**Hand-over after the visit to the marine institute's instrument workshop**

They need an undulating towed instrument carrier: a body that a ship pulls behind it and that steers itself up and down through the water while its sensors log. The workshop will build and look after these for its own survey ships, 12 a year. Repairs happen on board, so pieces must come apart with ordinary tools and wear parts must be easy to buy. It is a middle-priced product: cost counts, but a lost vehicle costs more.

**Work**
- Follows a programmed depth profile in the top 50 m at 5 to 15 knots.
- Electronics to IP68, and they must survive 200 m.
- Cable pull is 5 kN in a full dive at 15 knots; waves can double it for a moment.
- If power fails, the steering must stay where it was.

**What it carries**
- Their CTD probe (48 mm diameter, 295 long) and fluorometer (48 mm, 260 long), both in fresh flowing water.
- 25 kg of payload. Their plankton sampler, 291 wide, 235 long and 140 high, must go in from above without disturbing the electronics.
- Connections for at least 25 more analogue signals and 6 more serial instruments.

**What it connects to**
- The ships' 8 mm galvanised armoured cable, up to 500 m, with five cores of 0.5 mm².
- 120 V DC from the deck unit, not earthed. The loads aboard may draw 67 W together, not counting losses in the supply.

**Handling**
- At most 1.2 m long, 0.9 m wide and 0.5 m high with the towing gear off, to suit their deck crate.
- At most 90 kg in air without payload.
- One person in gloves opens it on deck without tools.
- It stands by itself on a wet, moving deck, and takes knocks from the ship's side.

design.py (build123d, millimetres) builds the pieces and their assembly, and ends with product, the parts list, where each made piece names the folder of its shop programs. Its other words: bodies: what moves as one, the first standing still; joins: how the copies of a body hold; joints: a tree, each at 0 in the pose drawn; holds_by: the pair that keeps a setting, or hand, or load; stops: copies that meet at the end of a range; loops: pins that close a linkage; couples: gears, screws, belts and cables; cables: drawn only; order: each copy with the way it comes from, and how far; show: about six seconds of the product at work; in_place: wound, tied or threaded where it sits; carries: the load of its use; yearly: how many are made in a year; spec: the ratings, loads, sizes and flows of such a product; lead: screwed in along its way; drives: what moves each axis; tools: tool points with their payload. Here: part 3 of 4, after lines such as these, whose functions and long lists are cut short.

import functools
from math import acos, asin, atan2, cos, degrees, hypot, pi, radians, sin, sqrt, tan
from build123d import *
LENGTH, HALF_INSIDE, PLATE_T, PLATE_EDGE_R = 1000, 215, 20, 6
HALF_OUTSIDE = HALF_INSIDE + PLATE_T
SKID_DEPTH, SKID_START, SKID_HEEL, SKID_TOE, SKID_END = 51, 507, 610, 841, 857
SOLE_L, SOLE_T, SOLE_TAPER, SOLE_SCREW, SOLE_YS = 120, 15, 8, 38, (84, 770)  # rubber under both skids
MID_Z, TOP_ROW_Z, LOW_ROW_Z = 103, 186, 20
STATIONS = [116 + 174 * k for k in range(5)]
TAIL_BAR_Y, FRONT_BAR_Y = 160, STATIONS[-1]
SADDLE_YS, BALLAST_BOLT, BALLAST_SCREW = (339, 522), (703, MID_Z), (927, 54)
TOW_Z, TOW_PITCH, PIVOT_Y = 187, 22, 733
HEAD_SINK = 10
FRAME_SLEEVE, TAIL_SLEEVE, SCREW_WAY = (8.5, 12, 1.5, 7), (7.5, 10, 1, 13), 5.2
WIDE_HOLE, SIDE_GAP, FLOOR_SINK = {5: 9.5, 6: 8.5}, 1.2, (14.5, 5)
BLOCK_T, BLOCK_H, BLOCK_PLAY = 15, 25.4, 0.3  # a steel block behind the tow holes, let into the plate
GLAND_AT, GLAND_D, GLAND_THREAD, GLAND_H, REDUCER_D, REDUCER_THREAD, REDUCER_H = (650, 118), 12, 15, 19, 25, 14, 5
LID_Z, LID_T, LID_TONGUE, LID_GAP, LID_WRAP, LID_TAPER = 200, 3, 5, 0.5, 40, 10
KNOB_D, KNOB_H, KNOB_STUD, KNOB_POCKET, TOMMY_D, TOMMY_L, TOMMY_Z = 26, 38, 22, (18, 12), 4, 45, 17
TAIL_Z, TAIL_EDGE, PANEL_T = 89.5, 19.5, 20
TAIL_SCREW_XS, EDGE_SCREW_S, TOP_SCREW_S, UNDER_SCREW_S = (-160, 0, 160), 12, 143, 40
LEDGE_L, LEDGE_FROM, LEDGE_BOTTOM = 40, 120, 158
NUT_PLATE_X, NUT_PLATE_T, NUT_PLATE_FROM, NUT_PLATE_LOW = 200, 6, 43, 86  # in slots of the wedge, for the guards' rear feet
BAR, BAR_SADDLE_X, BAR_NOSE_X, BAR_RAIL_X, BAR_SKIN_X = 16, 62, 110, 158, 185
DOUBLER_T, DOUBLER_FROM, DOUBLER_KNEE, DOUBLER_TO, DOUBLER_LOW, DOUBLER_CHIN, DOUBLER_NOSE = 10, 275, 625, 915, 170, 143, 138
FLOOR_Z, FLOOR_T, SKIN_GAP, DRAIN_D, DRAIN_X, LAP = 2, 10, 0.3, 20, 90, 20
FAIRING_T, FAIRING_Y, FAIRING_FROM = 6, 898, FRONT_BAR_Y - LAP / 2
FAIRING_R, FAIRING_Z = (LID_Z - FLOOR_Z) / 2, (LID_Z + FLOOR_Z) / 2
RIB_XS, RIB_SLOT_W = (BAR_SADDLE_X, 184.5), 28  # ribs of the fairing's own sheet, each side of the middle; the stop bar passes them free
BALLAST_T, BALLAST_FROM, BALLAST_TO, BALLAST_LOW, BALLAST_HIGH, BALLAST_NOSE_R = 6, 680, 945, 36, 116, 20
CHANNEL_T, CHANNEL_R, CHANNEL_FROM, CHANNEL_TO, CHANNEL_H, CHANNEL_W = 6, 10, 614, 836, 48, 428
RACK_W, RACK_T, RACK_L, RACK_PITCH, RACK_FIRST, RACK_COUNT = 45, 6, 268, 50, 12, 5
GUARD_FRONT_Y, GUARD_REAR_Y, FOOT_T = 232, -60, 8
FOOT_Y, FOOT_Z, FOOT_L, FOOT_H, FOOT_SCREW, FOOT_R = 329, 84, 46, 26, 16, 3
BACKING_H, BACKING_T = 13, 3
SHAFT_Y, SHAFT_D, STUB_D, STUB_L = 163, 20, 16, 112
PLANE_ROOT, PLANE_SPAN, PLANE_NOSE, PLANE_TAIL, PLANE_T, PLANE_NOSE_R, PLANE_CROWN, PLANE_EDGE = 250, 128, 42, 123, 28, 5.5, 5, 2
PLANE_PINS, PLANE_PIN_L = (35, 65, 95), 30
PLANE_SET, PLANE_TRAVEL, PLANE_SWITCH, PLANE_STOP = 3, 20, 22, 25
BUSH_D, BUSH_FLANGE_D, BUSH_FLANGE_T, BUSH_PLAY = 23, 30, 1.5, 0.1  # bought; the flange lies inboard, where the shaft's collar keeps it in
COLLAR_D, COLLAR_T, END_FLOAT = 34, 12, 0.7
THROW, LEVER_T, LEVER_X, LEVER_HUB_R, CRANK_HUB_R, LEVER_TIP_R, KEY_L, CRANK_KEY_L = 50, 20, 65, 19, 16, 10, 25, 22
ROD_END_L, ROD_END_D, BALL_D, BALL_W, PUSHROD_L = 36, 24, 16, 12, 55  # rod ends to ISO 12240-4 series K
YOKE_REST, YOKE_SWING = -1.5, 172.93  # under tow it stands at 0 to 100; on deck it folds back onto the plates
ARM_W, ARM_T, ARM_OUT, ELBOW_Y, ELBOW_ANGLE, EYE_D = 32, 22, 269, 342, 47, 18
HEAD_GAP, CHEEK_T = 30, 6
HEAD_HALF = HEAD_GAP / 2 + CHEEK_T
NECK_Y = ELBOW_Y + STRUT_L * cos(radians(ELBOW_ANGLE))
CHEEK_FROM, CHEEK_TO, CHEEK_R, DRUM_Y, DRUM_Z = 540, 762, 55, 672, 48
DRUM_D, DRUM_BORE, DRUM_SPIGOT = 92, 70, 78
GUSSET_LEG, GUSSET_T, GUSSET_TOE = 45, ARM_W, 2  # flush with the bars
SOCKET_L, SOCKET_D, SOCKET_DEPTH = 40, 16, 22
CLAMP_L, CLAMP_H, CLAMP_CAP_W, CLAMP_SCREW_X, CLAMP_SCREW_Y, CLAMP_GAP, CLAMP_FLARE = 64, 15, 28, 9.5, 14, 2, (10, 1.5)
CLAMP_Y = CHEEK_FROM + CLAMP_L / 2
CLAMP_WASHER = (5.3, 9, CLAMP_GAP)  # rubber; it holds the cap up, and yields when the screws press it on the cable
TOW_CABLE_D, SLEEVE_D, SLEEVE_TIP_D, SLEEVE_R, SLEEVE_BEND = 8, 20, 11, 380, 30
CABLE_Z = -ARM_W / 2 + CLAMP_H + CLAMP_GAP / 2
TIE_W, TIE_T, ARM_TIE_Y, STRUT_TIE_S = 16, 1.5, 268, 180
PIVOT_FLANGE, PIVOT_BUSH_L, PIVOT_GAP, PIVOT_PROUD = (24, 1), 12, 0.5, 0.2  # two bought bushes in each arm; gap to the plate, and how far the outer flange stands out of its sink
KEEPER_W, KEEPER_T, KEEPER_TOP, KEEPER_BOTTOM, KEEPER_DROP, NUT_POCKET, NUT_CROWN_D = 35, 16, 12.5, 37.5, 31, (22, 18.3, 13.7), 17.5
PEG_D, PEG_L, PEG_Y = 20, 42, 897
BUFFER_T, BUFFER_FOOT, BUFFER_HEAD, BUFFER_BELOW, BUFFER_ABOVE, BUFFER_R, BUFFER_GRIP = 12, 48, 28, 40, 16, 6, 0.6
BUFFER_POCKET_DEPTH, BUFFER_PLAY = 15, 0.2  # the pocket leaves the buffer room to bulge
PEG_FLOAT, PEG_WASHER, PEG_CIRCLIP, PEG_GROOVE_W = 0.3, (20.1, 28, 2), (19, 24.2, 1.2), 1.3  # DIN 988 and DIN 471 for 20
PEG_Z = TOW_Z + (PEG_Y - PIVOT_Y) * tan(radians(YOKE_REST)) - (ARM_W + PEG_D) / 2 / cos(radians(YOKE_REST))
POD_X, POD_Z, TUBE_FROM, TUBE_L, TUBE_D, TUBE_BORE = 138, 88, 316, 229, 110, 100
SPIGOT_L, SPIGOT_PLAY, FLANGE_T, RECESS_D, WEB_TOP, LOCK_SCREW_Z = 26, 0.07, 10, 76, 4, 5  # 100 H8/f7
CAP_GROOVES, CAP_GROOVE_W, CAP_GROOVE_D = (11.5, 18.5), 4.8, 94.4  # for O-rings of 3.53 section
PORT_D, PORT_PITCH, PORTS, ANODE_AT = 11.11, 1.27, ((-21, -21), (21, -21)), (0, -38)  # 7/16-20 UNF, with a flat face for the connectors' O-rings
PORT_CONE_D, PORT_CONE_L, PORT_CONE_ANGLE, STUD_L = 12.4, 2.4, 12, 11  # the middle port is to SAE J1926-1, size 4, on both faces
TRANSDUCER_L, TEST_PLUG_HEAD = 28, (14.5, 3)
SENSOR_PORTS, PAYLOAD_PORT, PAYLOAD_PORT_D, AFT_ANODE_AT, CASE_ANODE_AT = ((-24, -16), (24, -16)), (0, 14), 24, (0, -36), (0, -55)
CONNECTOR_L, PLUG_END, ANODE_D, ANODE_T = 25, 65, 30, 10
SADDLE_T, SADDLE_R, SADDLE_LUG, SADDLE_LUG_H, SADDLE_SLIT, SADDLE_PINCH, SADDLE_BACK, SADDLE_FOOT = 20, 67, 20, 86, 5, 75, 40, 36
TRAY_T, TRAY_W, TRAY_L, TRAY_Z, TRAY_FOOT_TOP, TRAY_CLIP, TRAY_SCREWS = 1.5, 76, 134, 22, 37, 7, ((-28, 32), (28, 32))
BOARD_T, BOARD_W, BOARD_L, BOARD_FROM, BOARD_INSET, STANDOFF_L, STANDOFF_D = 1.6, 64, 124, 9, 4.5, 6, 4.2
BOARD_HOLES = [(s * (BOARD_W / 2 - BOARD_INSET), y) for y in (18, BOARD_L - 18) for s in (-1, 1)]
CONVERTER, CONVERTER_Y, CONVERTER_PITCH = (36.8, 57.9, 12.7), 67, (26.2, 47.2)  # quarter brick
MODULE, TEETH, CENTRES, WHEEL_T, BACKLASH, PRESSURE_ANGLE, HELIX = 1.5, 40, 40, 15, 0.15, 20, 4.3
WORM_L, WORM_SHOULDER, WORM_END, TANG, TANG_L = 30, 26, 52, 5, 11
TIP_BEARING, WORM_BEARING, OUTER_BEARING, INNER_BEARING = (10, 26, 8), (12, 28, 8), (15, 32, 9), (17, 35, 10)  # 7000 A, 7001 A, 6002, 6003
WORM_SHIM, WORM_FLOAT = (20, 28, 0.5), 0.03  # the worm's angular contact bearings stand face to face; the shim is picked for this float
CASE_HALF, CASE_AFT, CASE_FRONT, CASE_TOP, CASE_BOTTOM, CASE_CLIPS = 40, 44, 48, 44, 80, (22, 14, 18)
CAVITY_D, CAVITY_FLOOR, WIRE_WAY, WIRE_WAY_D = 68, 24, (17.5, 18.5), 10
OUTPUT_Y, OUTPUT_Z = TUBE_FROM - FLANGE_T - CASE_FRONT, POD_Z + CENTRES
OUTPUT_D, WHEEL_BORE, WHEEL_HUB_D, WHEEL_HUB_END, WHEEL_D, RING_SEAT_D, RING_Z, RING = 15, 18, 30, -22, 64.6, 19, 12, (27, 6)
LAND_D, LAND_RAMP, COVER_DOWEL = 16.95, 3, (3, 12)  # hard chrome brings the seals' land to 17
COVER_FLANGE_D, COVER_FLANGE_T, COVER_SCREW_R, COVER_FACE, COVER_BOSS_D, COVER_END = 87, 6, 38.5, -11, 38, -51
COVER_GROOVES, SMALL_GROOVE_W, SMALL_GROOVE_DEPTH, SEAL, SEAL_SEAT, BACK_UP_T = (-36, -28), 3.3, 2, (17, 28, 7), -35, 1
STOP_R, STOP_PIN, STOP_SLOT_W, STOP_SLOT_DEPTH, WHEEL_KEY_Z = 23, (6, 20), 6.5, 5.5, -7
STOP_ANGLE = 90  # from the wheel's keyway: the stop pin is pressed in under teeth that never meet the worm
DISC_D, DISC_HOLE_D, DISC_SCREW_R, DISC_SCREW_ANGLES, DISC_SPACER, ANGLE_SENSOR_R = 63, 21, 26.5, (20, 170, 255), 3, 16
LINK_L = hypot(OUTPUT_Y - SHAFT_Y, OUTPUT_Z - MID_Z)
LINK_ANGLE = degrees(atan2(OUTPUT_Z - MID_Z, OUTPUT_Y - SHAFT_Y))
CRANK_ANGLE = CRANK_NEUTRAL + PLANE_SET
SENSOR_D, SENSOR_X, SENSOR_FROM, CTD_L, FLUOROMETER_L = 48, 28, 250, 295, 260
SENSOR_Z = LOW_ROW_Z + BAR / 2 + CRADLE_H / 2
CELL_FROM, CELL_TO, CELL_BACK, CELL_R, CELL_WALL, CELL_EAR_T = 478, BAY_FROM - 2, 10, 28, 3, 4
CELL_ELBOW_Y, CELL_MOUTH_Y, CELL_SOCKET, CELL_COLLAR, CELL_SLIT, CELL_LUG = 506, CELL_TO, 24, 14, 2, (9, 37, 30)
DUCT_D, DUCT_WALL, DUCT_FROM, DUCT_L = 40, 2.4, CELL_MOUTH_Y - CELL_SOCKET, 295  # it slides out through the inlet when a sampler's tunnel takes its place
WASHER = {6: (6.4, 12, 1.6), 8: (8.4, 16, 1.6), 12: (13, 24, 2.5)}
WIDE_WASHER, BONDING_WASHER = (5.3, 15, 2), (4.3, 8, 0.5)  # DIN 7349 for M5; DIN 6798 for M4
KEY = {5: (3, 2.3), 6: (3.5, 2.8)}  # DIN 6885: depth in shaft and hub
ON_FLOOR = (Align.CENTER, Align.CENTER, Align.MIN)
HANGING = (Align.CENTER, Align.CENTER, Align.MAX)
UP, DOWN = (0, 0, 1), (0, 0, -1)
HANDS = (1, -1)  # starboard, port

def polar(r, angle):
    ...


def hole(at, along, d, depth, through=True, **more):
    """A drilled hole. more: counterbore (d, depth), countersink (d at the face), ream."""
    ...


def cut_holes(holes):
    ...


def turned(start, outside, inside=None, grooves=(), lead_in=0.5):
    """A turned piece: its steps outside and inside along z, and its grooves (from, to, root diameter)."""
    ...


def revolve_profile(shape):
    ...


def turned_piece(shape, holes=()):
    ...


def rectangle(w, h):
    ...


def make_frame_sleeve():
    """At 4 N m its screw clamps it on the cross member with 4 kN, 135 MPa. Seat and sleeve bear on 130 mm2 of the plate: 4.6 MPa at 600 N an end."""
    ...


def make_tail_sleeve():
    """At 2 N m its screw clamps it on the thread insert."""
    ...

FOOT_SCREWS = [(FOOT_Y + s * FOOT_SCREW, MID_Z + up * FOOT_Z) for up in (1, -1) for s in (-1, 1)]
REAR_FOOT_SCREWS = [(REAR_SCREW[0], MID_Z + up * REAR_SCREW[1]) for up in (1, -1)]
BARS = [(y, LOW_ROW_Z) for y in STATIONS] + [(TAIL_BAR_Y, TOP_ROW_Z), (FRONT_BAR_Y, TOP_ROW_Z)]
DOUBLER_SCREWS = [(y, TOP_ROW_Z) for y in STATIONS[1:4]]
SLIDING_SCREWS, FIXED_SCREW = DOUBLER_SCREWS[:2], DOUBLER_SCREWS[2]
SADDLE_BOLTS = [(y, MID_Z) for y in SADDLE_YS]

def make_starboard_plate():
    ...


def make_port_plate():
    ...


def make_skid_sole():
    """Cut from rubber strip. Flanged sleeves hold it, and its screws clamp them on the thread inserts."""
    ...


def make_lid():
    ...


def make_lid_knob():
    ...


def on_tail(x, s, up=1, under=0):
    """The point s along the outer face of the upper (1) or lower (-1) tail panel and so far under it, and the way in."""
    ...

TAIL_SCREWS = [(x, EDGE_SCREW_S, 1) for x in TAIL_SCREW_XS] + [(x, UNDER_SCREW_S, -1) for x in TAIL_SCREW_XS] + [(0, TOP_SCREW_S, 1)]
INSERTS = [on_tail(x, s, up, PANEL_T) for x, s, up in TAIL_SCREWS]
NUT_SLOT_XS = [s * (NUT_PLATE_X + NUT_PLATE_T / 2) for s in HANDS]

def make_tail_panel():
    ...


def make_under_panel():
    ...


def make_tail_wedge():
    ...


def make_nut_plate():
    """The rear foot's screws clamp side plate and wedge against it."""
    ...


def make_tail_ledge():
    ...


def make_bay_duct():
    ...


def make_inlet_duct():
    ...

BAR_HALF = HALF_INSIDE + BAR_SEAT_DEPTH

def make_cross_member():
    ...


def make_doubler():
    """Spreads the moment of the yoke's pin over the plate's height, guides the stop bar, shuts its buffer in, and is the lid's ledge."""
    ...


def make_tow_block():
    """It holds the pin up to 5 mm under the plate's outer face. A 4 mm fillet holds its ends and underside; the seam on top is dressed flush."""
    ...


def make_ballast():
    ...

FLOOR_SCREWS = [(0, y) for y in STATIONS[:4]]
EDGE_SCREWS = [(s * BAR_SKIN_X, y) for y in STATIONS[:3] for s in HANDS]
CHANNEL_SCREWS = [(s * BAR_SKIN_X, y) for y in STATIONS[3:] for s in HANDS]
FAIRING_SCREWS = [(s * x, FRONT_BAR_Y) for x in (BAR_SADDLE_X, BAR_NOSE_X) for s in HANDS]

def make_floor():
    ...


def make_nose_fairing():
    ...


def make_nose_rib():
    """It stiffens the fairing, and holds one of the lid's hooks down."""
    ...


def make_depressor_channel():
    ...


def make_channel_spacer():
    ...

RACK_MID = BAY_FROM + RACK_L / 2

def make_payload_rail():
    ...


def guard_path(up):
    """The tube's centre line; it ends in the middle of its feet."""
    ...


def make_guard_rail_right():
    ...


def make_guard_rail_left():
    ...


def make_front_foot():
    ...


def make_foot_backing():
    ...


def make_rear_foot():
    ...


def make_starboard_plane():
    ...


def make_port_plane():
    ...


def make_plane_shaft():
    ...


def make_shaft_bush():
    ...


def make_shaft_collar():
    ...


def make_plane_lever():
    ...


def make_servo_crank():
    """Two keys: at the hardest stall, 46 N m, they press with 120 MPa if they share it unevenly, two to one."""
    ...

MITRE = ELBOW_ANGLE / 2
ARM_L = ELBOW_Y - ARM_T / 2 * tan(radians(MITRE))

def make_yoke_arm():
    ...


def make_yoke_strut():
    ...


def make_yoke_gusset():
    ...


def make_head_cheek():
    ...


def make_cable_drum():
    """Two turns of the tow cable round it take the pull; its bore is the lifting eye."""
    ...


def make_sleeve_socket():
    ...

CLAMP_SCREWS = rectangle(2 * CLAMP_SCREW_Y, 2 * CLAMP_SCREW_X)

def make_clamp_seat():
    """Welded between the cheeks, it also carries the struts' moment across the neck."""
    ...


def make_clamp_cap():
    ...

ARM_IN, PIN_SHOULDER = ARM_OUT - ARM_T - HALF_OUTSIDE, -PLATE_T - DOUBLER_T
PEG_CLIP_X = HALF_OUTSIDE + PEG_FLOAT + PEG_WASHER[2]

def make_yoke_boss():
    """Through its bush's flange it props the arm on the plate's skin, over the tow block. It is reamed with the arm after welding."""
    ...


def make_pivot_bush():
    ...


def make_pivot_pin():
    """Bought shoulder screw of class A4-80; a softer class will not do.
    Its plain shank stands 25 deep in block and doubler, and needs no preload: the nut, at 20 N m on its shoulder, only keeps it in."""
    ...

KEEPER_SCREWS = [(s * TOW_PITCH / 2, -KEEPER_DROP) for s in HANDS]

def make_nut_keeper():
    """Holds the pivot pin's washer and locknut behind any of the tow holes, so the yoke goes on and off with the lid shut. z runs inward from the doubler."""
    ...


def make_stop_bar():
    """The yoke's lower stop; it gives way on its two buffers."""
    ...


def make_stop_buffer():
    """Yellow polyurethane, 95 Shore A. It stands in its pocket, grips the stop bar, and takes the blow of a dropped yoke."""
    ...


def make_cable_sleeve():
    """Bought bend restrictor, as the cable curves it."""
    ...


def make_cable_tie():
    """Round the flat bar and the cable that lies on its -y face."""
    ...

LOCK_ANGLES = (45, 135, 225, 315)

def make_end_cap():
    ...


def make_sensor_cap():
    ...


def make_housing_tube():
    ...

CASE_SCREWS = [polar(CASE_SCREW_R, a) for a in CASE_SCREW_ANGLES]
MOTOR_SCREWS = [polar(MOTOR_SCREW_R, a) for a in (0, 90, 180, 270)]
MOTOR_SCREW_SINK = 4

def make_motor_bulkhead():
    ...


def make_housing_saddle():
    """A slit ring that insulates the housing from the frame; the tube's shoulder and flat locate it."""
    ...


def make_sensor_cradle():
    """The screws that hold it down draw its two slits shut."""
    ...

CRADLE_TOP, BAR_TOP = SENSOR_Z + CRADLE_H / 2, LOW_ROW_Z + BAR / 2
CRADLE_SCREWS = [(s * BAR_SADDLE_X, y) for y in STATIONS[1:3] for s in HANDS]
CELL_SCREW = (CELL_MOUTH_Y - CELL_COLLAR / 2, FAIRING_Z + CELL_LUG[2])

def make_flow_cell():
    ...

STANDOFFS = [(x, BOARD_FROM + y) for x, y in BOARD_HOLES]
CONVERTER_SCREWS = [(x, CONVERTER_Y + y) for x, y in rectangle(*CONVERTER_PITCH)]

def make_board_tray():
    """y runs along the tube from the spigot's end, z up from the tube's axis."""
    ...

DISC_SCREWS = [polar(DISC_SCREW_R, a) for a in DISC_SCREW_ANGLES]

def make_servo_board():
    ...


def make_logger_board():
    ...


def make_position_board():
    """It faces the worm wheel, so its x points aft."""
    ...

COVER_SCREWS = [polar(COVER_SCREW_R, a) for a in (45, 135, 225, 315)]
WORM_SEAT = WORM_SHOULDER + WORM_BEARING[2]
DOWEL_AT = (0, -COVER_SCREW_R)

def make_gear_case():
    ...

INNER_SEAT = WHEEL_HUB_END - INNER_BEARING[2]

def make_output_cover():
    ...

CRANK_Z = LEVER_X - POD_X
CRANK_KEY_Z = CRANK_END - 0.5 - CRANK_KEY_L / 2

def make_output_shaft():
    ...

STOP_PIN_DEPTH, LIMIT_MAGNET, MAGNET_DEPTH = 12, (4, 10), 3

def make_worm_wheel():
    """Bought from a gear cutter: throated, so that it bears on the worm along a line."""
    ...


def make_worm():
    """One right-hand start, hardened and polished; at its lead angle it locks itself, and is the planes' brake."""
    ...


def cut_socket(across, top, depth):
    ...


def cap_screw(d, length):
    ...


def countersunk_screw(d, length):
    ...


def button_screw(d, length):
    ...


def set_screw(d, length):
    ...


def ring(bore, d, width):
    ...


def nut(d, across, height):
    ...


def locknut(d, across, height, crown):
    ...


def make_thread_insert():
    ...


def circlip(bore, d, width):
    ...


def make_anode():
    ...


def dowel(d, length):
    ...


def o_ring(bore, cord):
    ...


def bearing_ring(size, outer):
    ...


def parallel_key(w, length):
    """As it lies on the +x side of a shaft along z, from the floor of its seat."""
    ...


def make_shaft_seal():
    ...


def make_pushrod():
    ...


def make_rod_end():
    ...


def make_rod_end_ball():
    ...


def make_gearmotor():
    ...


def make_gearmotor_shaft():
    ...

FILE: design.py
def port_fitting(steps, across, height, d=PORT_D):
    """Screws into a port from z = 0 downward; its O-ring comes with it."""
    with BuildPart() as fitting:
        revolve_profile(turned(-FLANGE_T - WEB_TOP - 2, [(d, 0)] + steps))
        with BuildSketch():
            RegularPolygon(across / 2, 6, major_radius=False)
        extrude(amount=height)
    return fitting.part


def make_bulkhead_connector():
    return port_fitting([(15.5, CONNECTOR_L)], 16, 7)


def make_pressure_sensor():
    """Its body and lead are dry; the sea reaches it through the bore of its stud."""
    with BuildPart() as sensor:
        revolve_profile(turned(-STUD_L, [(PORT_D, 0), (17, TRANSDUCER_L)], [(3, 0), (0, TRANSDUCER_L)]))
        with BuildSketch():
            RegularPolygon(9, 6, major_radius=False)
        extrude(amount=8)
    return sensor.part

def make_test_plug():
    with BuildPart() as plug:
        revolve_profile(turned(-STUD_L, [(PORT_D, 0), TEST_PLUG_HEAD]))
        cut_socket(4.8, TEST_PLUG_HEAD[1], 5)
    return plug.part


def make_port_plug():
    return port_fitting([(15.5, 7)], 16, 6)


def make_payload_connector():
    return port_fitting([(30, CONNECTOR_L + 5)], 32, 9, PAYLOAD_PORT_D)


def make_dummy_plug():
    return turned_piece(turned(13, [(36, 45)], [(29.6, CONNECTOR_L + 5), (0, 45)], lead_in=1))


def make_cable_plug():
    with BuildPart() as plug:
        revolve_profile(dict(outside=[(20, 11), (22, 12), (22, 38), (15.5, 40), (15.5, 50), (9, PLUG_END)], inside=[(15.1, 11), (15.1, CONNECTOR_L), (6.4, CONNECTOR_L), (6.4, PLUG_END)], grooves=[]))
    return plug.part


def make_gland():
    with BuildPart() as gland:
        revolve_profile(dict(outside=[(GLAND_D, -GLAND_THREAD), (GLAND_D, 6), (15, 6), (15, GLAND_H - 4), (10, GLAND_H)], inside=[(0, -GLAND_THREAD), (0, GLAND_H)], grooves=[]))
        with BuildSketch():
            RegularPolygon(7.5, 6, major_radius=False)
        extrude(amount=5)
        Hole(2.7)
    return gland.part


def make_gland_reducer():
    with BuildPart() as reducer:
        Cylinder(REDUCER_D / 2, REDUCER_THREAD, align=HANGING)
        with BuildSketch():
            RegularPolygon(14.5, 6, major_radius=False)
        extrude(amount=REDUCER_H)
        Hole(GLAND_D / 2)
    return reducer.part


def make_ctd():
    with BuildPart() as ctd:
        revolve_profile(turned(0, [(SENSOR_D, CTD_L)], [(0, CTD_L - 55), (SENSOR_D - 6, CTD_L)], lead_in=1))
        with Locations((0, 0, CTD_L - 28)):  # windows of the guard
            Box(SENSOR_D, 20, 38, mode=Mode.SUBTRACT)
            Box(20, SENSOR_D, 38, mode=Mode.SUBTRACT)
        with Locations((-5, 0, CTD_L - 55)):  # conductivity cell
            Cylinder(10, 40, align=ON_FLOOR)
            Cylinder(4, 40, align=ON_FLOOR, mode=Mode.SUBTRACT)
        with Locations((13, 0, CTD_L - 55)):  # thermometer
            Cylinder(1.5, 35, align=ON_FLOOR)
        Cylinder(7.75, CONNECTOR_L, align=HANGING)
    return ctd.part


def make_fluorometer():
    with BuildPart() as meter:
        revolve_profile(turned(-CONNECTOR_L, [(15.5, 0), (SENSOR_D, FLUOROMETER_L)], [(0, FLUOROMETER_L - 3), (36, FLUOROMETER_L)], lead_in=1))
        with Locations(*[(s * 8, 0, FLUOROMETER_L - 3) for s in HANDS]):  # lamp and detector windows
            Cylinder(6, 1.5, align=ON_FLOOR)
    return meter.part


def make_converter():
    with BuildPart() as converter:
        Box(*CONVERTER, align=HANGING)
        cut_holes([hole((*p, 0), DOWN, 3, 7) for p in rectangle(*CONVERTER_PITCH)])
    return converter.part


def make_leak_probe():
    with BuildPart() as probe:
        Box(14, 7, 4, align=ON_FLOOR)
    return probe.part


# ================================================================ Places
# On deck it stands level, on the rubber soles of its four skids.
HULL = Pos(0, 0, SKID_DEPTH + SOLE_T)
YOKE = HULL * Pos(0, PIVOT_Y, TOW_Z) * Rot(YOKE_REST, 0, 0)
STARBOARD, PORT, FORWARD, AFT = (1, 0, 0), (-1, 0, 0), (0, 1, 0), (0, -1, 0)


def aim(at, z, x=None):
    return Plane(at, x_dir=x, z_dir=z).location


def across(x, y=0, z=0, frame=HULL):
    """x forward, y up, z to starboard."""
    return frame * aim((x, y, z), STARBOARD, FORWARD)


def outward(hand, p, x=HALF_OUTSIDE):
    """z out of a side plate, at p = (y, z)."""
    return HULL * aim((hand * x, *p), (hand, 0, 0), FORWARD)


def inward(hand, p, x):
    return HULL * aim((hand * x, *p), (-hand, 0, 0), FORWARD)


def upward(p, z):
    return HULL * Pos(*p, z)


def downward(p, z):
    return HULL * aim((*p, z), DOWN, STARBOARD)


def out_of(at, way_in):
    return HULL * aim(at, -Vector(way_in), STARBOARD)


def on_cap(cap, at=(0, 0)):
    """z out of a cap's outer face."""
    return cap * Pos(*at, -FLANGE_T) * FLIP


def yoke_side(hand):
    """The starboard half of the yoke, turned over for the port half."""
    return YOKE * Rot(0, 90 - 90 * hand, 0)


FLIP = Rot(180, 0, 0)
GUARDS = [HULL * Pos(s * HALF_OUTSIDE, 0, MID_Z) * Rot(0, 90 - 90 * s, 0) for s in HANDS]
ARM = Pos(ARM_OUT - ARM_T / 2, 0, 0) * Rot(0, 0, 90) * FLIP
STRUT = Pos(ARM_OUT - ARM_T / 2, ARM_L, 0) * Rot(0, 0, 90 + ELBOW_ANGLE) * FLIP
ELBOW_INSIDE = (ARM_OUT - ARM_T, ELBOW_Y - ARM_T * tan(radians(MITRE)))
GUSSETS = [YOKE * Pos(s * x, y, -GUSSET_T / 2) * Rot(0, 0, s * (MITRE + turn)) for s in HANDS for (x, y), turn in ((ELBOW_INSIDE, 90), ((HEAD_HALF, NECK_Y), -90))]
CLAMP = YOKE * Pos(0, CLAMP_Y, CABLE_Z) * Rot(0, 0, 90)
SHAFT = across(0, SHAFT_Y, MID_Z) * Rot(0, 0, CRANK_ANGLE)
PLANES = [across(s * PLANE_ROOT, SHAFT_Y, MID_Z) * Rot(0, 0, PLANE_SET) for s in HANDS]
COLLARS = [SHAFT * Pos(0, 0, s * (HALF_INSIDE - BUSH_FLANGE_T - END_FLOAT - COLLAR_T / 2) - COLLAR_T / 2) for s in HANDS]
GEARS = across(POD_X, OUTPUT_Y, OUTPUT_Z)
OUTPUT = GEARS * Rot(0, 0, CRANK_ANGLE)
LEVERS = [SHAFT * Pos(0, 0, LEVER_X), OUTPUT * Pos(0, 0, CRANK_Z)]
BALLS = [place * Pos(THROW, 0, -BALL_W / 2) for place in LEVERS]
LINK = BALLS[0] * Rot(0, 0, LINK_ANGLE - CRANK_ANGLE)
ROD_ENDS = [LINK, LINK * Pos(LINK_L, 0, 0) * Rot(0, 0, 180)]
AFT_CAPS = [HULL * aim((s * POD_X, TUBE_FROM, POD_Z), FORWARD, PORT) for s in HANDS]  # the servo's is its motor bulkhead
FRONT_CAPS = [HULL * aim((s * POD_X, TUBE_FROM + TUBE_L, POD_Z), AFT, (0, 0, s)) for s in HANDS]  # their ports lie outboard
CAPS = [AFT_CAPS[0], FRONT_CAPS[0], AFT_CAPS[1], FRONT_CAPS[1]]
SPARE_PORT, SERVO_LINK_PORT, LOGGER_LINK_PORT, SUPPLY_PORT = (on_cap(cap, p) for cap in FRONT_CAPS for p in PORTS)
PRESSURE_PORT, TEST_PORT = FRONT_CAPS[0] * Pos(0, 0, WEB_TOP), on_cap(FRONT_CAPS[1])
FLUOROMETER_PORT, CTD_PORT, PAYLOAD_SOCKET = (on_cap(AFT_CAPS[1], p) for p in (*SENSOR_PORTS, PAYLOAD_PORT))
ANODES = [on_cap(FRONT_CAPS[0], ANODE_AT), on_cap(FRONT_CAPS[1], ANODE_AT), on_cap(AFT_CAPS[1], AFT_ANODE_AT), GEARS * Pos(*CASE_ANODE_AT, CASE_HALF)]
# The first screw of each cap and of the cover has a toothed washer, on a seat that is masked from the anodising: it bonds the two pieces.
LOCK_SEATS = [[cap * aim((*polar(TUBE_D / 2, a), LOCK_SCREW_Z), (*polar(1, a), 0)) for a in LOCK_ANGLES] for cap in CAPS]
COVER_SEATS = [GEARS * Pos(*p, -CASE_HALF - COVER_FLANGE_T) * FLIP for p in COVER_SCREWS]
ON_WASHER = [Pos(0, 0, z) for z in (BONDING_WASHER[2], 0, 0, 0)]
WORM_AXIS = HULL * aim((POD_X, OUTPUT_Y, POD_Z), FORWARD, PORT)
WORM_TURN = Rot(0, 0, 90 - TEETH * ((CRANK_ANGLE - 270) % (360 / TEETH)))
MOTOR = AFT_CAPS[0] * Pos(0, 0, WEB_TOP)
DISC = GEARS * Pos(0, 0, CAVITY_FLOOR - DISC_SPACER) * Rot(0, 180, 0)
TRAYS = [HULL * Pos(s * POD_X, TUBE_FROM + SPIGOT_L, POD_Z) for s in HANDS]
BOARDS = [tray * Pos(0, BOARD_FROM, TRAY_Z + STANDOFF_L) for tray in TRAYS]
SADDLES = [HULL * aim((s * POD_X, y, POD_Z), (0, -s, 0), (s, 0, 0)) for s in HANDS for y in SADDLE_YS]
SENSORS = [HULL * aim((s * SENSOR_X, SENSOR_FROM, SENSOR_Z), FORWARD, PORT) for s in HANDS]
CRADLE_SEATS = [upward(p, CRADLE_TOP + (CELL_EAR_T if p[1] == STATIONS[2] else 0)) for p in CRADLE_SCREWS]
WASHER_SEAT, DOUBLER_FACE = HALF_OUTSIDE - HEAD_SINK, HALF_INSIDE - DOUBLER_T
BAR_SLEEVE_SEAT, DOUBLER_SLEEVE_SEAT, TAIL_SLEEVE_SINK = BAR_HALF + FRAME_SLEEVE[3], HALF_INSIDE + FRAME_SLEEVE[3], PANEL_T - TAIL_SLEEVE[3]
SCREW_SEAT, BOLT_SEAT, PANEL_SINK = DOUBLER_SLEEVE_SEAT + FRAME_SLEEVE[2], WASHER_SEAT + WASHER[8][2], TAIL_SLEEVE_SINK - TAIL_SLEEVE[2]
KEEPERS = [HULL * aim((s * DOUBLER_FACE, PIVOT_Y, TOW_Z), (-s, 0, 0), (0, -s, 0)) for s in HANDS]
SLIDING_SEATS = [[inward(s, p, x) for p, x in [(p, DOUBLER_FACE) for p in SLIDING_SCREWS] + [(BALLAST_SCREW, DOUBLER_FACE - BALLAST_T)] + [(p, DOUBLER_FACE) for p in FOOT_SCREWS[:2]]] for s in HANDS]
ON_WIDE_WASHER = Pos(0, 0, WIDE_WASHER[2])
SOLES = [upward((s * (HALF_INSIDE + PLATE_T / 2), y), -SKID_DEPTH) for s in HANDS for y in SOLE_YS]
SOLE_SEATS = [place * Pos(0, s * SOLE_SCREW, 0) * FLIP for place in SOLES for s in HANDS]
LEAK_R = 31
LEAK_PROBES = [cap * Pos(-s * LEAK_R, 0, WEB_TOP) for cap, s in zip(FRONT_CAPS, HANDS)]

if __name__ == "__main__":
    doubler, ballast, cross_member, payload_rail, spacer, nut_plate = make_doubler(), make_ballast(), make_cross_member(), make_payload_rail(), make_channel_spacer(), make_nut_plate()
    right_rail, left_rail, front_foot, rear_foot = make_guard_rail_right(), make_guard_rail_left(), make_front_foot(), make_rear_foot()
    shaft_bush, collar, rod_end, ball = make_shaft_bush(), make_shaft_collar(), make_rod_end(), make_rod_end_ball()
    arm, strut, gusset, cheek, pivot_bush, pivot_pin, tie = make_yoke_arm(), make_yoke_strut(), make_yoke_gusset(), make_head_cheek(), make_pivot_bush(), make_pivot_pin(), make_cable_tie()
    tube, end_cap, saddle, tray, cradle = make_housing_tube(), make_end_cap(), make_housing_saddle(), make_board_tray(), make_sensor_cradle()
    block, backing, keeper, anode, rib, frame_sleeve, tail_sleeve = make_tow_block(), make_foot_backing(), make_nut_keeper(), make_anode(), make_nose_rib(), make_frame_sleeve(), make_tail_sleeve()
    seal, connector, plug = make_shaft_seal(), make_bulkhead_connector(), make_cable_plug()
    insert, probe, small_locknut, stop_buffer = make_thread_insert(), make_leak_probe(), locknut(5, 8, 4.7, 1.5), make_stop_buffer()
    sole, boss = make_skid_sole(), make_yoke_boss()
    assembly = Compound(children=[
        across(HALF_INSIDE) * make_starboard_plate(),  # Starboard plate-1
        across(-HALF_INSIDE) * make_port_plate(),  # Port plate-1
        *[place * sole for place in SOLES],  # Skid sole
        *[seat * Pos(0, 0, FRAME_SLEEVE[3] + FRAME_SLEEVE[2]) * button_screw(5, 20) for seat in SOLE_SEATS],  # Sole screw
        *[across(x) * doubler for x in (DOUBLER_FACE, -HALF_INSIDE)],  # Doubler
        *[across(x) * block for x in (HALF_INSIDE, -HALF_INSIDE - BLOCK_T)],  # Tow block
        *[outward(s, FIXED_SCREW, SCREW_SEAT) * cap_screw(5, 20) for s in HANDS],  # Doubler screw
        *[outward(s, p, SCREW_SEAT) * cap_screw(5, 30) for s in HANDS for p in SLIDING_SCREWS],  # Sliding screw
        *[seat * ring(*WIDE_WASHER) for seats in SLIDING_SEATS for seat in seats],  # Wide washer
        *[seat * ON_WIDE_WASHER * small_locknut for seats in SLIDING_SEATS for seat in seats[:3]],  # Sliding nut
        *[across(x) * ballast for x in (DOUBLER_FACE - BALLAST_T, -DOUBLER_FACE)],  # Ballast
        *[outward(s, BALLAST_BOLT, BOLT_SEAT) * cap_screw(8, 30) for s in HANDS],  # Ballast bolt
        *[outward(s, BALLAST_SCREW, SCREW_SEAT) * cap_screw(5, 35) for s in HANDS],  # Ballast screw
        *[HULL * Pos(0, *p) * cross_member for p in BARS],  # Cross member
        *[outward(s, p, BAR_SLEEVE_SEAT + FRAME_SLEEVE[2]) * cap_screw(5, 25) for s in HANDS for p in BARS],  # Frame screw
        *[place * frame_sleeve for place in [outward(s, p, BAR_SLEEVE_SEAT if p in BARS else DOUBLER_SLEEVE_SEAT) for s in HANDS for p in DOUBLER_SCREWS + [BALLAST_SCREW] + BARS] + [seat * Pos(0, 0, FRAME_SLEEVE[3]) for seat in SOLE_SEATS]],  # Frame sleeve
        *[outward(s, p, WASHER_SEAT) * ring(*WASHER[8]) for s in HANDS for p in [BALLAST_BOLT] + SADDLE_BOLTS],  # Bolt washer
        HULL * make_tail_wedge(),  # Tail wedge-1
        *[across(x - NUT_PLATE_T / 2) * nut_plate for x in NUT_SLOT_XS],  # Nut plate
        *[place * insert for place in [out_of(*p) for p in INSERTS] + SOLE_SEATS],  # Thread insert
        HULL * make_tail_panel(),  # Tail panel-1
        HULL * make_under_panel(),  # Under panel-1
        HULL * make_tail_ledge(),  # Tail ledge-1
        *[out_of(*on_tail(x, s, up, TAIL_SLEEVE_SINK)) * tail_sleeve for x, s, up in TAIL_SCREWS],  # Tail sleeve
        *[out_of(*on_tail(x, s, up, PANEL_SINK)) * cap_screw(5, 30) for x, s, up in TAIL_SCREWS[:-1]],  # Tail screw
        out_of(*on_tail(0, TOP_SCREW_S, 1, PANEL_SINK)) * cap_screw(5, 25),  # Ledge top screw-1
        downward((0, TAIL_BAR_Y), LEDGE_BOTTOM) * ring(*WASHER[6]),  # Ledge washer-1
        downward((0, TAIL_BAR_Y), LEDGE_BOTTOM - WASHER[6][2]) * cap_screw(6, 30),  # Ledge screw-1
        HULL * Pos(0, 0, FLOOR_Z) * make_floor(),  # Floor-1
        *[downward(p, FLOOR_Z) * countersunk_screw(6, 20) for p in FLOOR_SCREWS + FAIRING_SCREWS],  # Floor screw
        *[downward(p, FLOOR_Z + FLOOR_SINK[1]) * ring(*WASHER[6]) for p in EDGE_SCREWS],  # Edge washer
        *[downward(p, FLOOR_Z + FLOOR_SINK[1] - WASHER[6][2]) * button_screw(6, 20) for p in EDGE_SCREWS],  # Edge screw
        HULL * make_nose_fairing(),  # Nose fairing-1
        *[across(s * x - FAIRING_T / 2) * rib for x in RIB_XS for s in HANDS],  # Nose rib
        *[upward(p, LID_Z) * countersunk_screw(6, 20) for p in FAIRING_SCREWS],  # Fairing screw
        HULL * aim((0, FAIRING_Y + FAIRING_R, FAIRING_Z), AFT) * make_inlet_duct(),  # Inlet duct-1
        HULL * Pos(0, 0, FLOOR_Z - CHANNEL_H) * make_depressor_channel(),  # Depressor channel-1
        *[downward(p, FLOOR_Z) * spacer for p in CHANNEL_SCREWS],  # Channel spacer
        *[downward(p, FLOOR_Z - CHANNEL_H) * countersunk_screw(6, 70) for p in CHANNEL_SCREWS],  # Channel screw
        *[upward((s * BAR_RAIL_X, RACK_MID), BAR_TOP + RACK_T / 2) * Rot(0, 0, 90) * payload_rail for s in HANDS],  # Payload rail
        *[upward((s * BAR_RAIL_X, y), BAR_TOP + RACK_T) * countersunk_screw(6, 20) for s in HANDS for y in STATIONS[3:]],  # Rail screw
        HULL * make_lid(),  # Lid-1
        upward((0, FRONT_BAR_Y), LID_Z + LID_T) * make_lid_knob(),  # Lid knob-1
        HULL * aim((1 - KNOB_D / 2, FRONT_BAR_Y, LID_Z + LID_T + TOMMY_Z), STARBOARD) * dowel(TOMMY_D, TOMMY_L),  # Tommy pin-1
        outward(-1, GLAND_AT) * make_gland_reducer(),  # Gland reducer-1
        outward(-1, GLAND_AT, HALF_OUTSIDE + REDUCER_H) * make_gland(),  # Lead gland-1
        *[guard * right_rail for guard in GUARDS],  # Guard rail right
        *[guard * left_rail for guard in GUARDS],  # Guard rail left
        *[across(0, FOOT_Y, s * FOOT_Z, guard) * front_foot for guard in GUARDS for s in HANDS],  # Front foot
        *[across(0, frame=guard) * rear_foot for guard in GUARDS],  # Rear foot
        *[seat * ON_WIDE_WASHER * cap_screw(5, 40) for seats in SLIDING_SEATS for seat in seats[3:]],  # Upper foot screw
        *[inward(s, (FOOT_Y, MID_Z - FOOT_Z), HALF_INSIDE) * backing for s in HANDS],  # Foot backing
        *[inward(s, p, HALF_INSIDE - BACKING_T) * cap_screw(5, 30) for s in HANDS for p in FOOT_SCREWS[2:]],  # Lower foot screw
        *[outward(s, p, HALF_OUTSIDE + FOOT_T) * countersunk_screw(5, 45) for s in HANDS for p in REAR_FOOT_SCREWS],  # Rear foot screw
        *[outward(s, (SHAFT_Y, MID_Z)) * shaft_bush for s in HANDS],  # Shaft bush
        SHAFT * make_plane_shaft(),  # Plane shaft-1
        PLANES[0] * make_starboard_plane(),  # Starboard plane-1
        PLANES[1] * make_port_plane(),  # Port plane-1
        *[plane * aim((PLANE_PIN_L / 2, 0, s * z), STARBOARD) * set_screw(6, PLANE_PIN_L) for plane, s in zip(PLANES, HANDS) for z in PLANE_PINS],  # Plane pin
        *[place * collar for place in COLLARS],  # Shaft collar
        *[place * aim((SHAFT_D / 2 + 8, 0, COLLAR_T / 2), STARBOARD) * set_screw(6, 8) for place in COLLARS],  # Collar screw
        LEVERS[0] * make_plane_lever(),  # Plane lever-1
        LEVERS[1] * make_servo_crank(),  # Servo crank-1
        LEVERS[0] * Pos(SHAFT_D / 2 - KEY[6][0], 0, LEVER_T / 2) * parallel_key(6, KEY_L),  # Lever key-1
        *[OUTPUT * Rot(0, 0, 90 - 90 * s) * Pos(OUTPUT_D / 2 - KEY[5][0], 0, CRANK_KEY_Z) * parallel_key(5, CRANK_KEY_L) for s in HANDS],  # Crank key
        *[place * aim((0, d / 2 + 8, LEVER_T / 2), FORWARD) * set_screw(6, 8) for place, d in zip(LEVERS, (SHAFT_D, OUTPUT_D))],  # Lever screw
        *[place * rod_end for place in ROD_ENDS],  # Rod end
        *[place * ball for place in BALLS],  # Rod end ball
        *[place * Pos(0, 0, -BALL_W / 2) * FLIP * cap_screw(8, 30) for place in BALLS],  # Link bolt
        LINK * aim(((LINK_L + PUSHROD_L) / 2, 0, 0), STARBOARD) * make_pushrod(),  # Pushrod-1
        *[place * aim((ROD_END_L, 0, 0), STARBOARD) * nut(8, 13, 4) for place in ROD_ENDS],  # Lock nut
        *[yoke_side(s) * ARM * arm for s in HANDS],  # Yoke arm
        *[yoke_side(s) * STRUT * strut for s in HANDS],  # Yoke strut
        *[place * gusset for place in GUSSETS],  # Yoke gusset
        *[across(x, frame=YOKE) * cheek for x in (HEAD_GAP / 2, -HEAD_HALF)],  # Head cheek
        across(0, DRUM_Y, DRUM_Z, YOKE) * make_cable_drum(),  # Cable drum-1
        YOKE * Pos(0, CHEEK_TO - SOCKET_L / 2, 0) * Rot(0, 0, 90) * make_sleeve_socket(),  # Sleeve socket-1
        YOKE * Pos(0, CHEEK_TO, 0) * make_cable_sleeve(),  # Cable sleeve-1
        CLAMP * Pos(0, 0, -(CLAMP_H + CLAMP_GAP) / 2) * make_clamp_seat(),  # Clamp seat-1
        CLAMP * Pos(0, 0, (CLAMP_H + CLAMP_GAP) / 2) * FLIP * make_clamp_cap(),  # Clamp cap-1
        *[CLAMP * Pos(*p, -CLAMP_GAP / 2) * ring(*CLAMP_WASHER) for p in CLAMP_SCREWS],  # Clamp washer
        *[CLAMP * Pos(*p, CLAMP_H + CLAMP_GAP / 2) * cap_screw(5, 30) for p in CLAMP_SCREWS],  # Clamp screw
        *[yoke_side(-1) * bar * Pos(s, 0, 0) * tie for bar, s in ((STRUT, STRUT_TIE_S), (ARM, ARM_TIE_Y))],  # Cable tie
        *[outward(s, (PIVOT_Y, TOW_Z)) * boss for s in HANDS],  # Yoke boss
        *[outward(s, (PIVOT_Y, TOW_Z)) * place * pivot_bush for s in HANDS for place in (Pos(0, 0, PIVOT_GAP), Pos(0, 0, ARM_IN + ARM_T + PIVOT_PROUD) * FLIP)],  # Pivot bush
        *[outward(s, (PIVOT_Y, TOW_Z)) * pivot_pin for s in HANDS],  # Pivot pin
        *[place * ring(*WASHER[12]) for place in KEEPERS],  # Pivot washer
        *[place * Pos(0, 0, WASHER[12][2]) * locknut(12, 18, 10.8, 3.6) for place in KEEPERS],  # Pivot nut
        *[place * keeper for place in KEEPERS],  # Nut keeper
        *[place * Pos(*p, KEEPER_T) * cap_screw(5, 25) for place in KEEPERS for p in KEEPER_SCREWS],  # Keeper screw
        across(0, PEG_Y, PEG_Z) * make_stop_bar(),  # Stop bar-1
        *[across(s * (HALF_INSIDE + BUFFER_POCKET_DEPTH - BUFFER_T / 2) - BUFFER_T / 2, PEG_Y, PEG_Z) * stop_buffer for s in HANDS],  # Stop buffer
        *[outward(s, (PEG_Y, PEG_Z), HALF_OUTSIDE + PEG_FLOAT) * ring(*PEG_WASHER) for s in HANDS],  # Stop washer
        *[outward(s, (PEG_Y, PEG_Z), PEG_CLIP_X + 0.05) * circlip(*PEG_CIRCLIP) for s in HANDS],  # Stop circlip
        GEARS * make_gear_case(),  # Gear case-1
        GEARS * make_output_cover(),  # Output cover-1
        *[GEARS * Pos(0, 0, z + SMALL_GROOVE_W / 2) * o_ring(63.5, 2.5) for z in COVER_GROOVES],  # Cover O-ring

        GEARS * Pos(*DOWEL_AT, -CASE_HALF - COVER_DOWEL[1] / 2) * dowel(*COVER_DOWEL),  # Cover dowel-1
        *[seat * lift * cap_screw(4, 16) for seat, lift in zip(COVER_SEATS, ON_WASHER)],  # Cover screw
        *[GEARS * Pos(0, 0, SEAL_SEAT - SEAL[2] - k * (SEAL[2] + BACK_UP_T)) * seal for k in (0, 1)],  # Shaft seal
        GEARS * Pos(0, 0, SEAL_SEAT - SEAL[2] - BACK_UP_T) * ring(SEAL[0] + 0.6, SEAL[1] - 0.1, BACK_UP_T),  # Back-up ring-1
        OUTPUT * make_output_shaft(),  # Output shaft-1
        OUTPUT * make_worm_wheel(),  # Worm wheel-1
        OUTPUT * Pos(WHEEL_BORE / 2 - KEY[6][0], 0, WHEEL_KEY_Z) * parallel_key(6, KEY_L),  # Wheel key-1
        OUTPUT * Pos(*polar(STOP_R, STOP_ANGLE), STOP_PIN_DEPTH - WHEEL_T / 2 - STOP_PIN[1]) * dowel(*STOP_PIN),  # Stop pin-1
        OUTPUT * Pos(STOP_R, 0, WHEEL_T / 2 - MAGNET_DEPTH) * dowel(*LIMIT_MAGNET),  # Limit magnet-1
        OUTPUT * Pos(0, 0, RING_Z) * ring(RING_SEAT_D + 0.1, *RING),  # Ring magnet-1
        GEARS * Pos(0, 0, CAVITY_FLOOR) * bearing_ring(OUTER_BEARING, True),  # Blind bearing outer ring-1
        GEARS * Pos(0, 0, CAVITY_FLOOR) * bearing_ring(OUTER_BEARING, False),  # Blind bearing inner ring-1
        GEARS * Pos(0, 0, INNER_SEAT) * bearing_ring(INNER_BEARING, True),  # Output bearing outer ring-1
        GEARS * Pos(0, 0, INNER_SEAT) * bearing_ring(INNER_BEARING, False),  # Output bearing inner ring-1
        DISC * make_position_board(),  # Position board-1
        *[GEARS * Pos(*p, CAVITY_FLOOR - DISC_SPACER) * ring(3.2, 6, DISC_SPACER) for p in DISC_SCREWS],  # Board spacer
        *[DISC * Pos(-x, y, BOARD_T) * cap_screw(3, 10) for x, y in DISC_SCREWS],  # Position board screw
        WORM_AXIS * WORM_TURN * make_worm(),  # Worm-1
        WORM_AXIS * Pos(0, 0, -WORM_SEAT) * bearing_ring(TIP_BEARING, True),  # Tip bearing outer ring-1
        WORM_AXIS * Pos(0, 0, -WORM_SEAT) * bearing_ring(TIP_BEARING, False),  # Tip bearing inner ring-1
        WORM_AXIS * Pos(0, 0, WORM_SHOULDER) * bearing_ring(WORM_BEARING, True),  # Worm bearing outer ring-1
        WORM_AXIS * Pos(0, 0, WORM_SHOULDER) * bearing_ring(WORM_BEARING, False),  # Worm bearing inner ring-1
        WORM_AXIS * Pos(0, 0, WORM_SEAT) * ring(*WORM_SHIM),  # Worm shim-1
        AFT_CAPS[0] * make_motor_bulkhead(),  # Motor bulkhead-1
        AFT_CAPS[0] * Pos(0, 0, 1 - FLANGE_T) * o_ring(66, 2.5),  # Face O-ring-1
        *[MOTOR * Pos(*p) * cap_screw(5, 25) for p in CASE_SCREWS],  # Bulkhead screw
        MOTOR * make_gearmotor(),  # Gearmotor-1
        MOTOR * WORM_TURN * make_gearmotor_shaft(),  # Gearmotor shaft-1
        *[AFT_CAPS[0] * Pos(*p, MOTOR_SCREW_SINK - FLANGE_T) * FLIP * cap_screw(3, 16) for p in MOTOR_SCREWS],  # Motor screw
        *[cap * tube for cap in AFT_CAPS],  # Housing tube
        *[cap * end_cap for cap in FRONT_CAPS],  # End cap
        AFT_CAPS[1] * make_sensor_cap(),  # Sensor cap-1
        *[cap * Pos(0, 0, z + CAP_GROOVE_W / 2) * o_ring(94, 3.53) for cap in CAPS for z in CAP_GROOVES],  # Cap O-ring
        *[seat * lift * button_screw(4, 10) for seats in LOCK_SEATS for seat, lift in zip(seats, ON_WASHER)],  # Cap screw
        *[seats[0] * ring(*BONDING_WASHER) for seats in LOCK_SEATS + [COVER_SEATS]],  # Bonding washer
        *[place * anode for place in ANODES],  # Anode
        *[place * Pos(0, 0, ANODE_T) * countersunk_screw(5, 16) for place in ANODES],  # Anode screw
        PRESSURE_PORT * make_pressure_sensor(),  # Pressure sensor-1
        TEST_PORT * make_test_plug(),  # Test plug-1
        SPARE_PORT * make_port_plug(),  # Blanking plug-1
        *[port * connector for port in (SERVO_LINK_PORT, LOGGER_LINK_PORT)],  # Bulkhead connector
        *[port * plug for port in (SERVO_LINK_PORT, LOGGER_LINK_PORT)],  # Cable plug
        SUPPLY_PORT * connector,  # Supply connector-1
        SUPPLY_PORT * plug,  # Supply plug-1
        CTD_PORT * connector,  # CTD connector-1
        *[port * plug for port in (CTD_PORT, SENSORS[0] * FLIP)],  # CTD plug
        FLUOROMETER_PORT * connector,  # Fluorometer connector-1
        *[port * plug for port in (FLUOROMETER_PORT, SENSORS[1] * FLIP)],  # Fluorometer plug
        PAYLOAD_SOCKET * make_payload_connector(),  # Payload connector-1
        PAYLOAD_SOCKET * make_dummy_plug(),  # Dummy plug-1
        *[place * Rot(0, 0, 90) * probe for place in LEAK_PROBES],  # Leak probe
        *[place * tray for place in TRAYS],  # Board tray
        *[place * aim((x, TRAY_T, z), FORWARD) * cap_screw(3, 8) for place in TRAYS for x, z in TRAY_SCREWS],  # Tray screw
        *[place * Pos(*p, TRAY_Z) * ring(3, STANDOFF_D, STANDOFF_L) for place in TRAYS for p in STANDOFFS],  # Standoff
        BOARDS[0] * make_servo_board(),  # Servo board-1
        BOARDS[1] * make_logger_board(),  # Logger board-1
        *[place * Pos(*p, BOARD_T) * button_screw(3, 6) for place in BOARDS for p in BOARD_HOLES],  # Board screw
        TRAYS[1] * Pos(0, CONVERTER_Y, TRAY_Z) * make_converter(),  # Power converter-1
        *[TRAYS[1] * Pos(*p, TRAY_Z + TRAY_T) * button_screw(3, 6) for p in CONVERTER_SCREWS],  # Converter screw
        *[place * saddle for place in SADDLES],  # Housing saddle
        *[place * aim((-SADDLE_LUG, SADDLE_PINCH, 0), PORT) * cap_screw(6, 40) for place in SADDLES],  # Pinch screw
        *[outward(s, p, BOLT_SEAT) * cap_screw(8, 30) for s in HANDS for p in SADDLE_BOLTS],  # Saddle bolt
        *[HULL * aim((0, y, SENSOR_Z), AFT, STARBOARD) * cradle for y in STATIONS[1:3]],  # Sensor cradle
        *[seat * ring(*WASHER[6]) for seat in CRADLE_SEATS],  # Cradle washer
        *[seat * Pos(0, 0, WASHER[6][2]) * cap_screw(6, 80) for seat in CRADLE_SEATS],  # Cradle screw
        HULL * make_flow_cell(),  # Flow cell-1
        HULL * aim((0, DUCT_FROM, FAIRING_Z), FORWARD) * make_bay_duct(),  # Bay duct-1
        outward(1, CELL_SCREW, CELL_LUG[0]) * cap_screw(5, 25),  # Duct screw-1
        outward(-1, CELL_SCREW, CELL_LUG[0]) * small_locknut,  # Duct nut-1
        SENSORS[0] * make_ctd(),  # CTD-1
        SENSORS[1] * make_fluorometer(),  # Fluorometer-1
    ])

# ================================================================ Product
YELLOW, STEEL, ANODISED, BLACK = "#fbb81c plastic", "stainless steel", "black anodised aluminium", "black plastic"
SS316, DUPLEX, ALUMINIUM, ACETAL = "stainless steel 316", "stainless steel 1.4462", "aluminium 6061-T6", "acetal (POM)"


def spot(frame, x=0, y=0, z=0):
    return [round(v, 3) for v in (frame * Pos(x, y, z)).position]


def way(direction, frame=HULL):
    return [round(v, 6) for v in ((frame * Pos(*direction)).position - frame.position).normalized()]


def copies(name, first, last=None):
    return [f"{name}-{k}" for k in (range(first, last + 1) if last else range(1, first + 1))]


def made(name, material, finish, **more):
    return {name: {"folder": name.lower().replace(" ", "_"), "material": material, "finish": finish, **more}}


def thread(male, d, pitch, start, end):
    return {"male": male, "d": d, "pitch": pitch, "from": list(start), "to": list(end)}


def put(what, direction, travel, frame=HULL):
    return {"put": [what] if isinstance(what, str) else what, "from": way(direction, frame), "travel": travel}


def lead(what, *moves):
    """Brought in by straight moves, which are listed from its place outward."""
    return {"put": [what] if isinstance(what, str) else what, "path": [[round(v * Vector(m).length, 3) for v in way(m)] for m in moves]}


def first(*what):
    return {"put": list(what)}


def bearing(name, k=1):
    return [f"{name} outer ring-{k}", f"{name} inner ring-{k}"]


def side_steps(n, plate):
    """n: 1 for starboard, 2 for port."""
    out, inboard = (STARBOARD, PORT)[n - 1], (PORT, STARBOARD)[n - 1]
    return [
        {"group": f"guard {n}", "steps": [first(f"Rear foot-{n}"), *[step for k, (hand, up) in enumerate((("right", 1), ("left", -1))) for step in (
            put(f"Guard rail {hand}-{n}", -(guard_path(up)[-1] % 1), 20, GUARDS[n - 1]), put(f"Front foot-{2 * n - 1 + k}", -(guard_path(up)[0] % 0), 20, GUARDS[n - 1]))]]},
        {"group": f"doubler {n}", "steps": [first(f"Doubler-{n}"), put(f"Tow block-{n}", out, 20)]},
        {"group": f"keeper {n}", "steps": [first(f"Nut keeper-{n}"), put(f"Pivot nut-{n}", out, 20), put(f"Pivot washer-{n}", out, 10)]},
        {"group": f"side {n}", "steps": [
            first(plate), put(copies("Thread insert", 4 * n + 4, 4 * n + 7), DOWN, 25), put(copies("Skid sole", 2 * n - 1, 2 * n), DOWN, 30),
            put(copies("Frame sleeve", 4 * n + 19, 4 * n + 22), DOWN, 25), put(copies("Sole screw", 4 * n - 3, 4 * n), DOWN, 35),
            put(f"Shaft bush-{n}", inboard, 30), put(f"Stop buffer-{n}", inboard, 25),
            put(f"@doubler {n}", inboard, 30), put(copies("Frame sleeve", 11 * n - 10, 11 * n), out, 25), put(copies("Bolt washer", 3 * n - 2, 3 * n), out, 15),
            put([f"Doubler screw-{n}", *copies("Sliding screw", 2 * n - 1, 2 * n)], out, 35),
            put(f"Ballast-{n}", inboard, 30), put([f"Ballast bolt-{n}", f"Ballast screw-{n}"], out, 55),
            put(copies("Wide washer", 5 * n - 4, 5 * n - 2), inboard, 15), put(copies("Sliding nut", 3 * n - 2, 3 * n), inboard, 15),
            put(f"@keeper {n}", inboard, 20), put(copies("Keeper screw", 2 * n - 1, 2 * n), inboard, 35), *([put("Gland reducer-1", out, 20), put("Lead gland-1", out, 20)] if n == 2 else [])]}]


def guard_steps(n):
    out, inboard = (STARBOARD, PORT)[n - 1], (PORT, STARBOARD)[n - 1]
    return [put(f"@guard {n}", out, 140), put(f"Foot backing-{n}", inboard, 25), put(copies("Wide washer", 5 * n - 1, 5 * n), inboard, 15),
            put(copies("Upper foot screw", 2 * n - 1, 2 * n), inboard, 50), put(copies("Lower foot screw", 2 * n - 1, 2 * n), inboard, 40)]


def cap_steps(k):
    """Seals of the k-th cap: servo aft, servo front, logger aft, logger front."""
    return [put(f"Cap O-ring-{2 * k - 1}", UP, 30, CAPS[k - 1]), put(f"Cap O-ring-{2 * k}", UP, 30, CAPS[k - 1])]


def lock_steps(k):
    return [put(f"Bonding washer-{k}", UP, 10, LOCK_SEATS[k - 1][0])] + [put(f"Cap screw-{4 * k - 3 + n}", UP, 20, seat) for n, seat in enumerate(LOCK_SEATS[k - 1])]


def anode_steps(k):
    return [put(f"Anode-{k}", UP, 20, ANODES[k - 1]), put(f"Anode screw-{k}", UP, 25, ANODES[k - 1])]


def tray_steps(n, board):
    return [put(f"@tray {n}", FORWARD, 150), put(copies("Tray screw", 2 * n - 1, 2 * n), FORWARD, 15), put(board, UP, 30), put(copies("Board screw", 4 * n - 3, 4 * n), UP, 15)]


def tube_group(n):
    return {"group": f"tube {n}", "steps": [first(f"Housing tube-{n}"), put(f"Housing saddle-{2 * n - 1}", AFT, 40), put(f"Housing saddle-{2 * n}", FORWARD, 40),
                                            put(copies("Pinch screw", 2 * n - 1, 2 * n), (PORT, STARBOARD)[n - 1], 50)]}


def via(body, frame, *points):
    return [[body, spot(frame, *p), way(d, frame)] for p, d in points]


TURNS_FROM, TURN_PITCH = 5.8, TOW_CABLE_D + 0.2


def round_the_drum():
    r = DRUM_D / 2 + TOW_CABLE_D / 2 + 0.3
    return [((TURNS_FROM - TURN_PITCH * k / 8, DRUM_Y - r * sin(k * pi / 4), DRUM_Z - r * cos(k * pi / 4)), (-0.03, -cos(k * pi / 4), sin(k * pi / 4))) for k in range(17)]


def along_the_sleeve():
    return [((0, CHEEK_TO + SLEEVE_R * sin(a), SLEEVE_R * (1 - cos(a))), (0, -cos(a), -sin(a))) for a in (radians(SLEEVE_BEND * k / 3) for k in (3, 2, 1, 0))]


def from_port(port, aside=0):
    return via("hull", port, ((aside, 0, PORT_INSIDE), DOWN))


def service_loop(n, port, x, z=TRAY_Z + STANDOFF_L + BOARD_T + 2.5, bend=17):
    """From a front cap to a tray, once round the tube: slack to hold the cap aside while the lead is plugged."""
    start, end_y = (TRAYS[n].inverse() * port * Pos(0, 0, PORT_INSIDE)).position, TRAY_L + 6
    r0, r1 = max(hypot(start.X, start.Z), bend), hypot(x, z)
    a0 = degrees(atan2(round(start.Z, 3), round(start.X, 3) + 0) + bend / r0)
    sweep = (degrees(atan2(z, x) - bend / r1) - a0 - 200) % 360 + 200
    y0, drop, count = start.Y - bend, start.Y - end_y - 2 * bend, round(sweep / 40)
    coil = []
    for t in (k / count for k in range(count + 1)):
        r, (c, s) = r0 + (r1 - r0) * t, polar(1, a0 + sweep * t)
        coil.append(((r * c, y0 - drop * t, r * s), (-s, -drop / radians(sweep) / r, c)))
    return via("hull", TRAYS[n], (tuple(start), AFT), *coil, ((x, end_y, z), AFT))


def plugged(frame, sign):
    """Through a plug, out from (1) or in to (-1) its connector's pins."""
    return via("hull", frame, *[((0, 0, z), (0, 0, sign)) for z in (CONNECTOR_L, PLUG_END)[::sign]])


def to_socket(n, name, aside=0):
    return via("hull", BOARDS[n], ((SOCKETS[name] + aside, BOARD_L - 3, BOARD_T + 2.5), AFT))


def round_the_tray(n, name, x, z, aside=0):
    """From under a tray, round its front edge, to a socket of its board."""
    top, end = TRAY_Z + STANDOFF_L + BOARD_T + 2.5, SOCKETS[name] + aside
    return via("hull", TRAYS[n], ((x, TRAY_L + 4, z), FORWARD), (((x + end) / 2, TRAY_L + 4 + hypot(end - x, top - z) / 2, (z + top) / 2), (end - x, 0, top - z)), ((end, TRAY_L + 4, top), AFT)) + to_socket(n, name, aside)


def cable(d, finish, *stretches):
    return {"d": d, "finish": finish, "through": [point for stretch in stretches for point in stretch]}


BESIDE_BAR = -ARM_T / 2 - TOW_CABLE_D / 2 - 0.3
PORT_INSIDE = -FLANGE_T - WEB_TOP - 2
SPLICE = (((-268, 93, 53), (-0.15, -1, 0.36)), ((-290, -26, 87), (-0.2, -1, 0.12)))
SOCKETS = {"link": 23.5, "pressure": 11.8, "position": -2.6, "motor": -16.8, "leak": -25,  # along the front edges of the servo's and the logger's board
           "telemetry": -25.8, "servo": -13.5, "supply": -2.3, "ctd": 7.7, "fluorometer": 17.9, "bilge": 26}
ANALOGUE_SOCKETS = [(s * 11.8, 17) for s in HANDS]  # on the logger's board, beside the payload's socket at its aft edge
DISC_SOCKET = (10, WIRE_WAY[1] - CENTRES)
CIRCUITS = [("Supply", "Supply", 5, 5), ("Bulkhead", "Cable", 4, 10), ("CTD", "CTD", 6, 5), ("Fluorometer", "Fluorometer", 3, 10)]  # connector, plug, pins, amperes; the second is the servo's link
PLUGGED = [("Supply plug-1", "Supply connector-1"), ("Cable plug-1", "Bulkhead connector-1"), ("Cable plug-2", "Bulkhead connector-2"), ("CTD plug-1", "CTD connector-1"), ("CTD plug-2", "CTD-1"),
           ("Fluorometer plug-1", "Fluorometer connector-1"), ("Fluorometer plug-2", "Fluorometer-1"), ("Dummy plug-1", "Payload connector-1")]
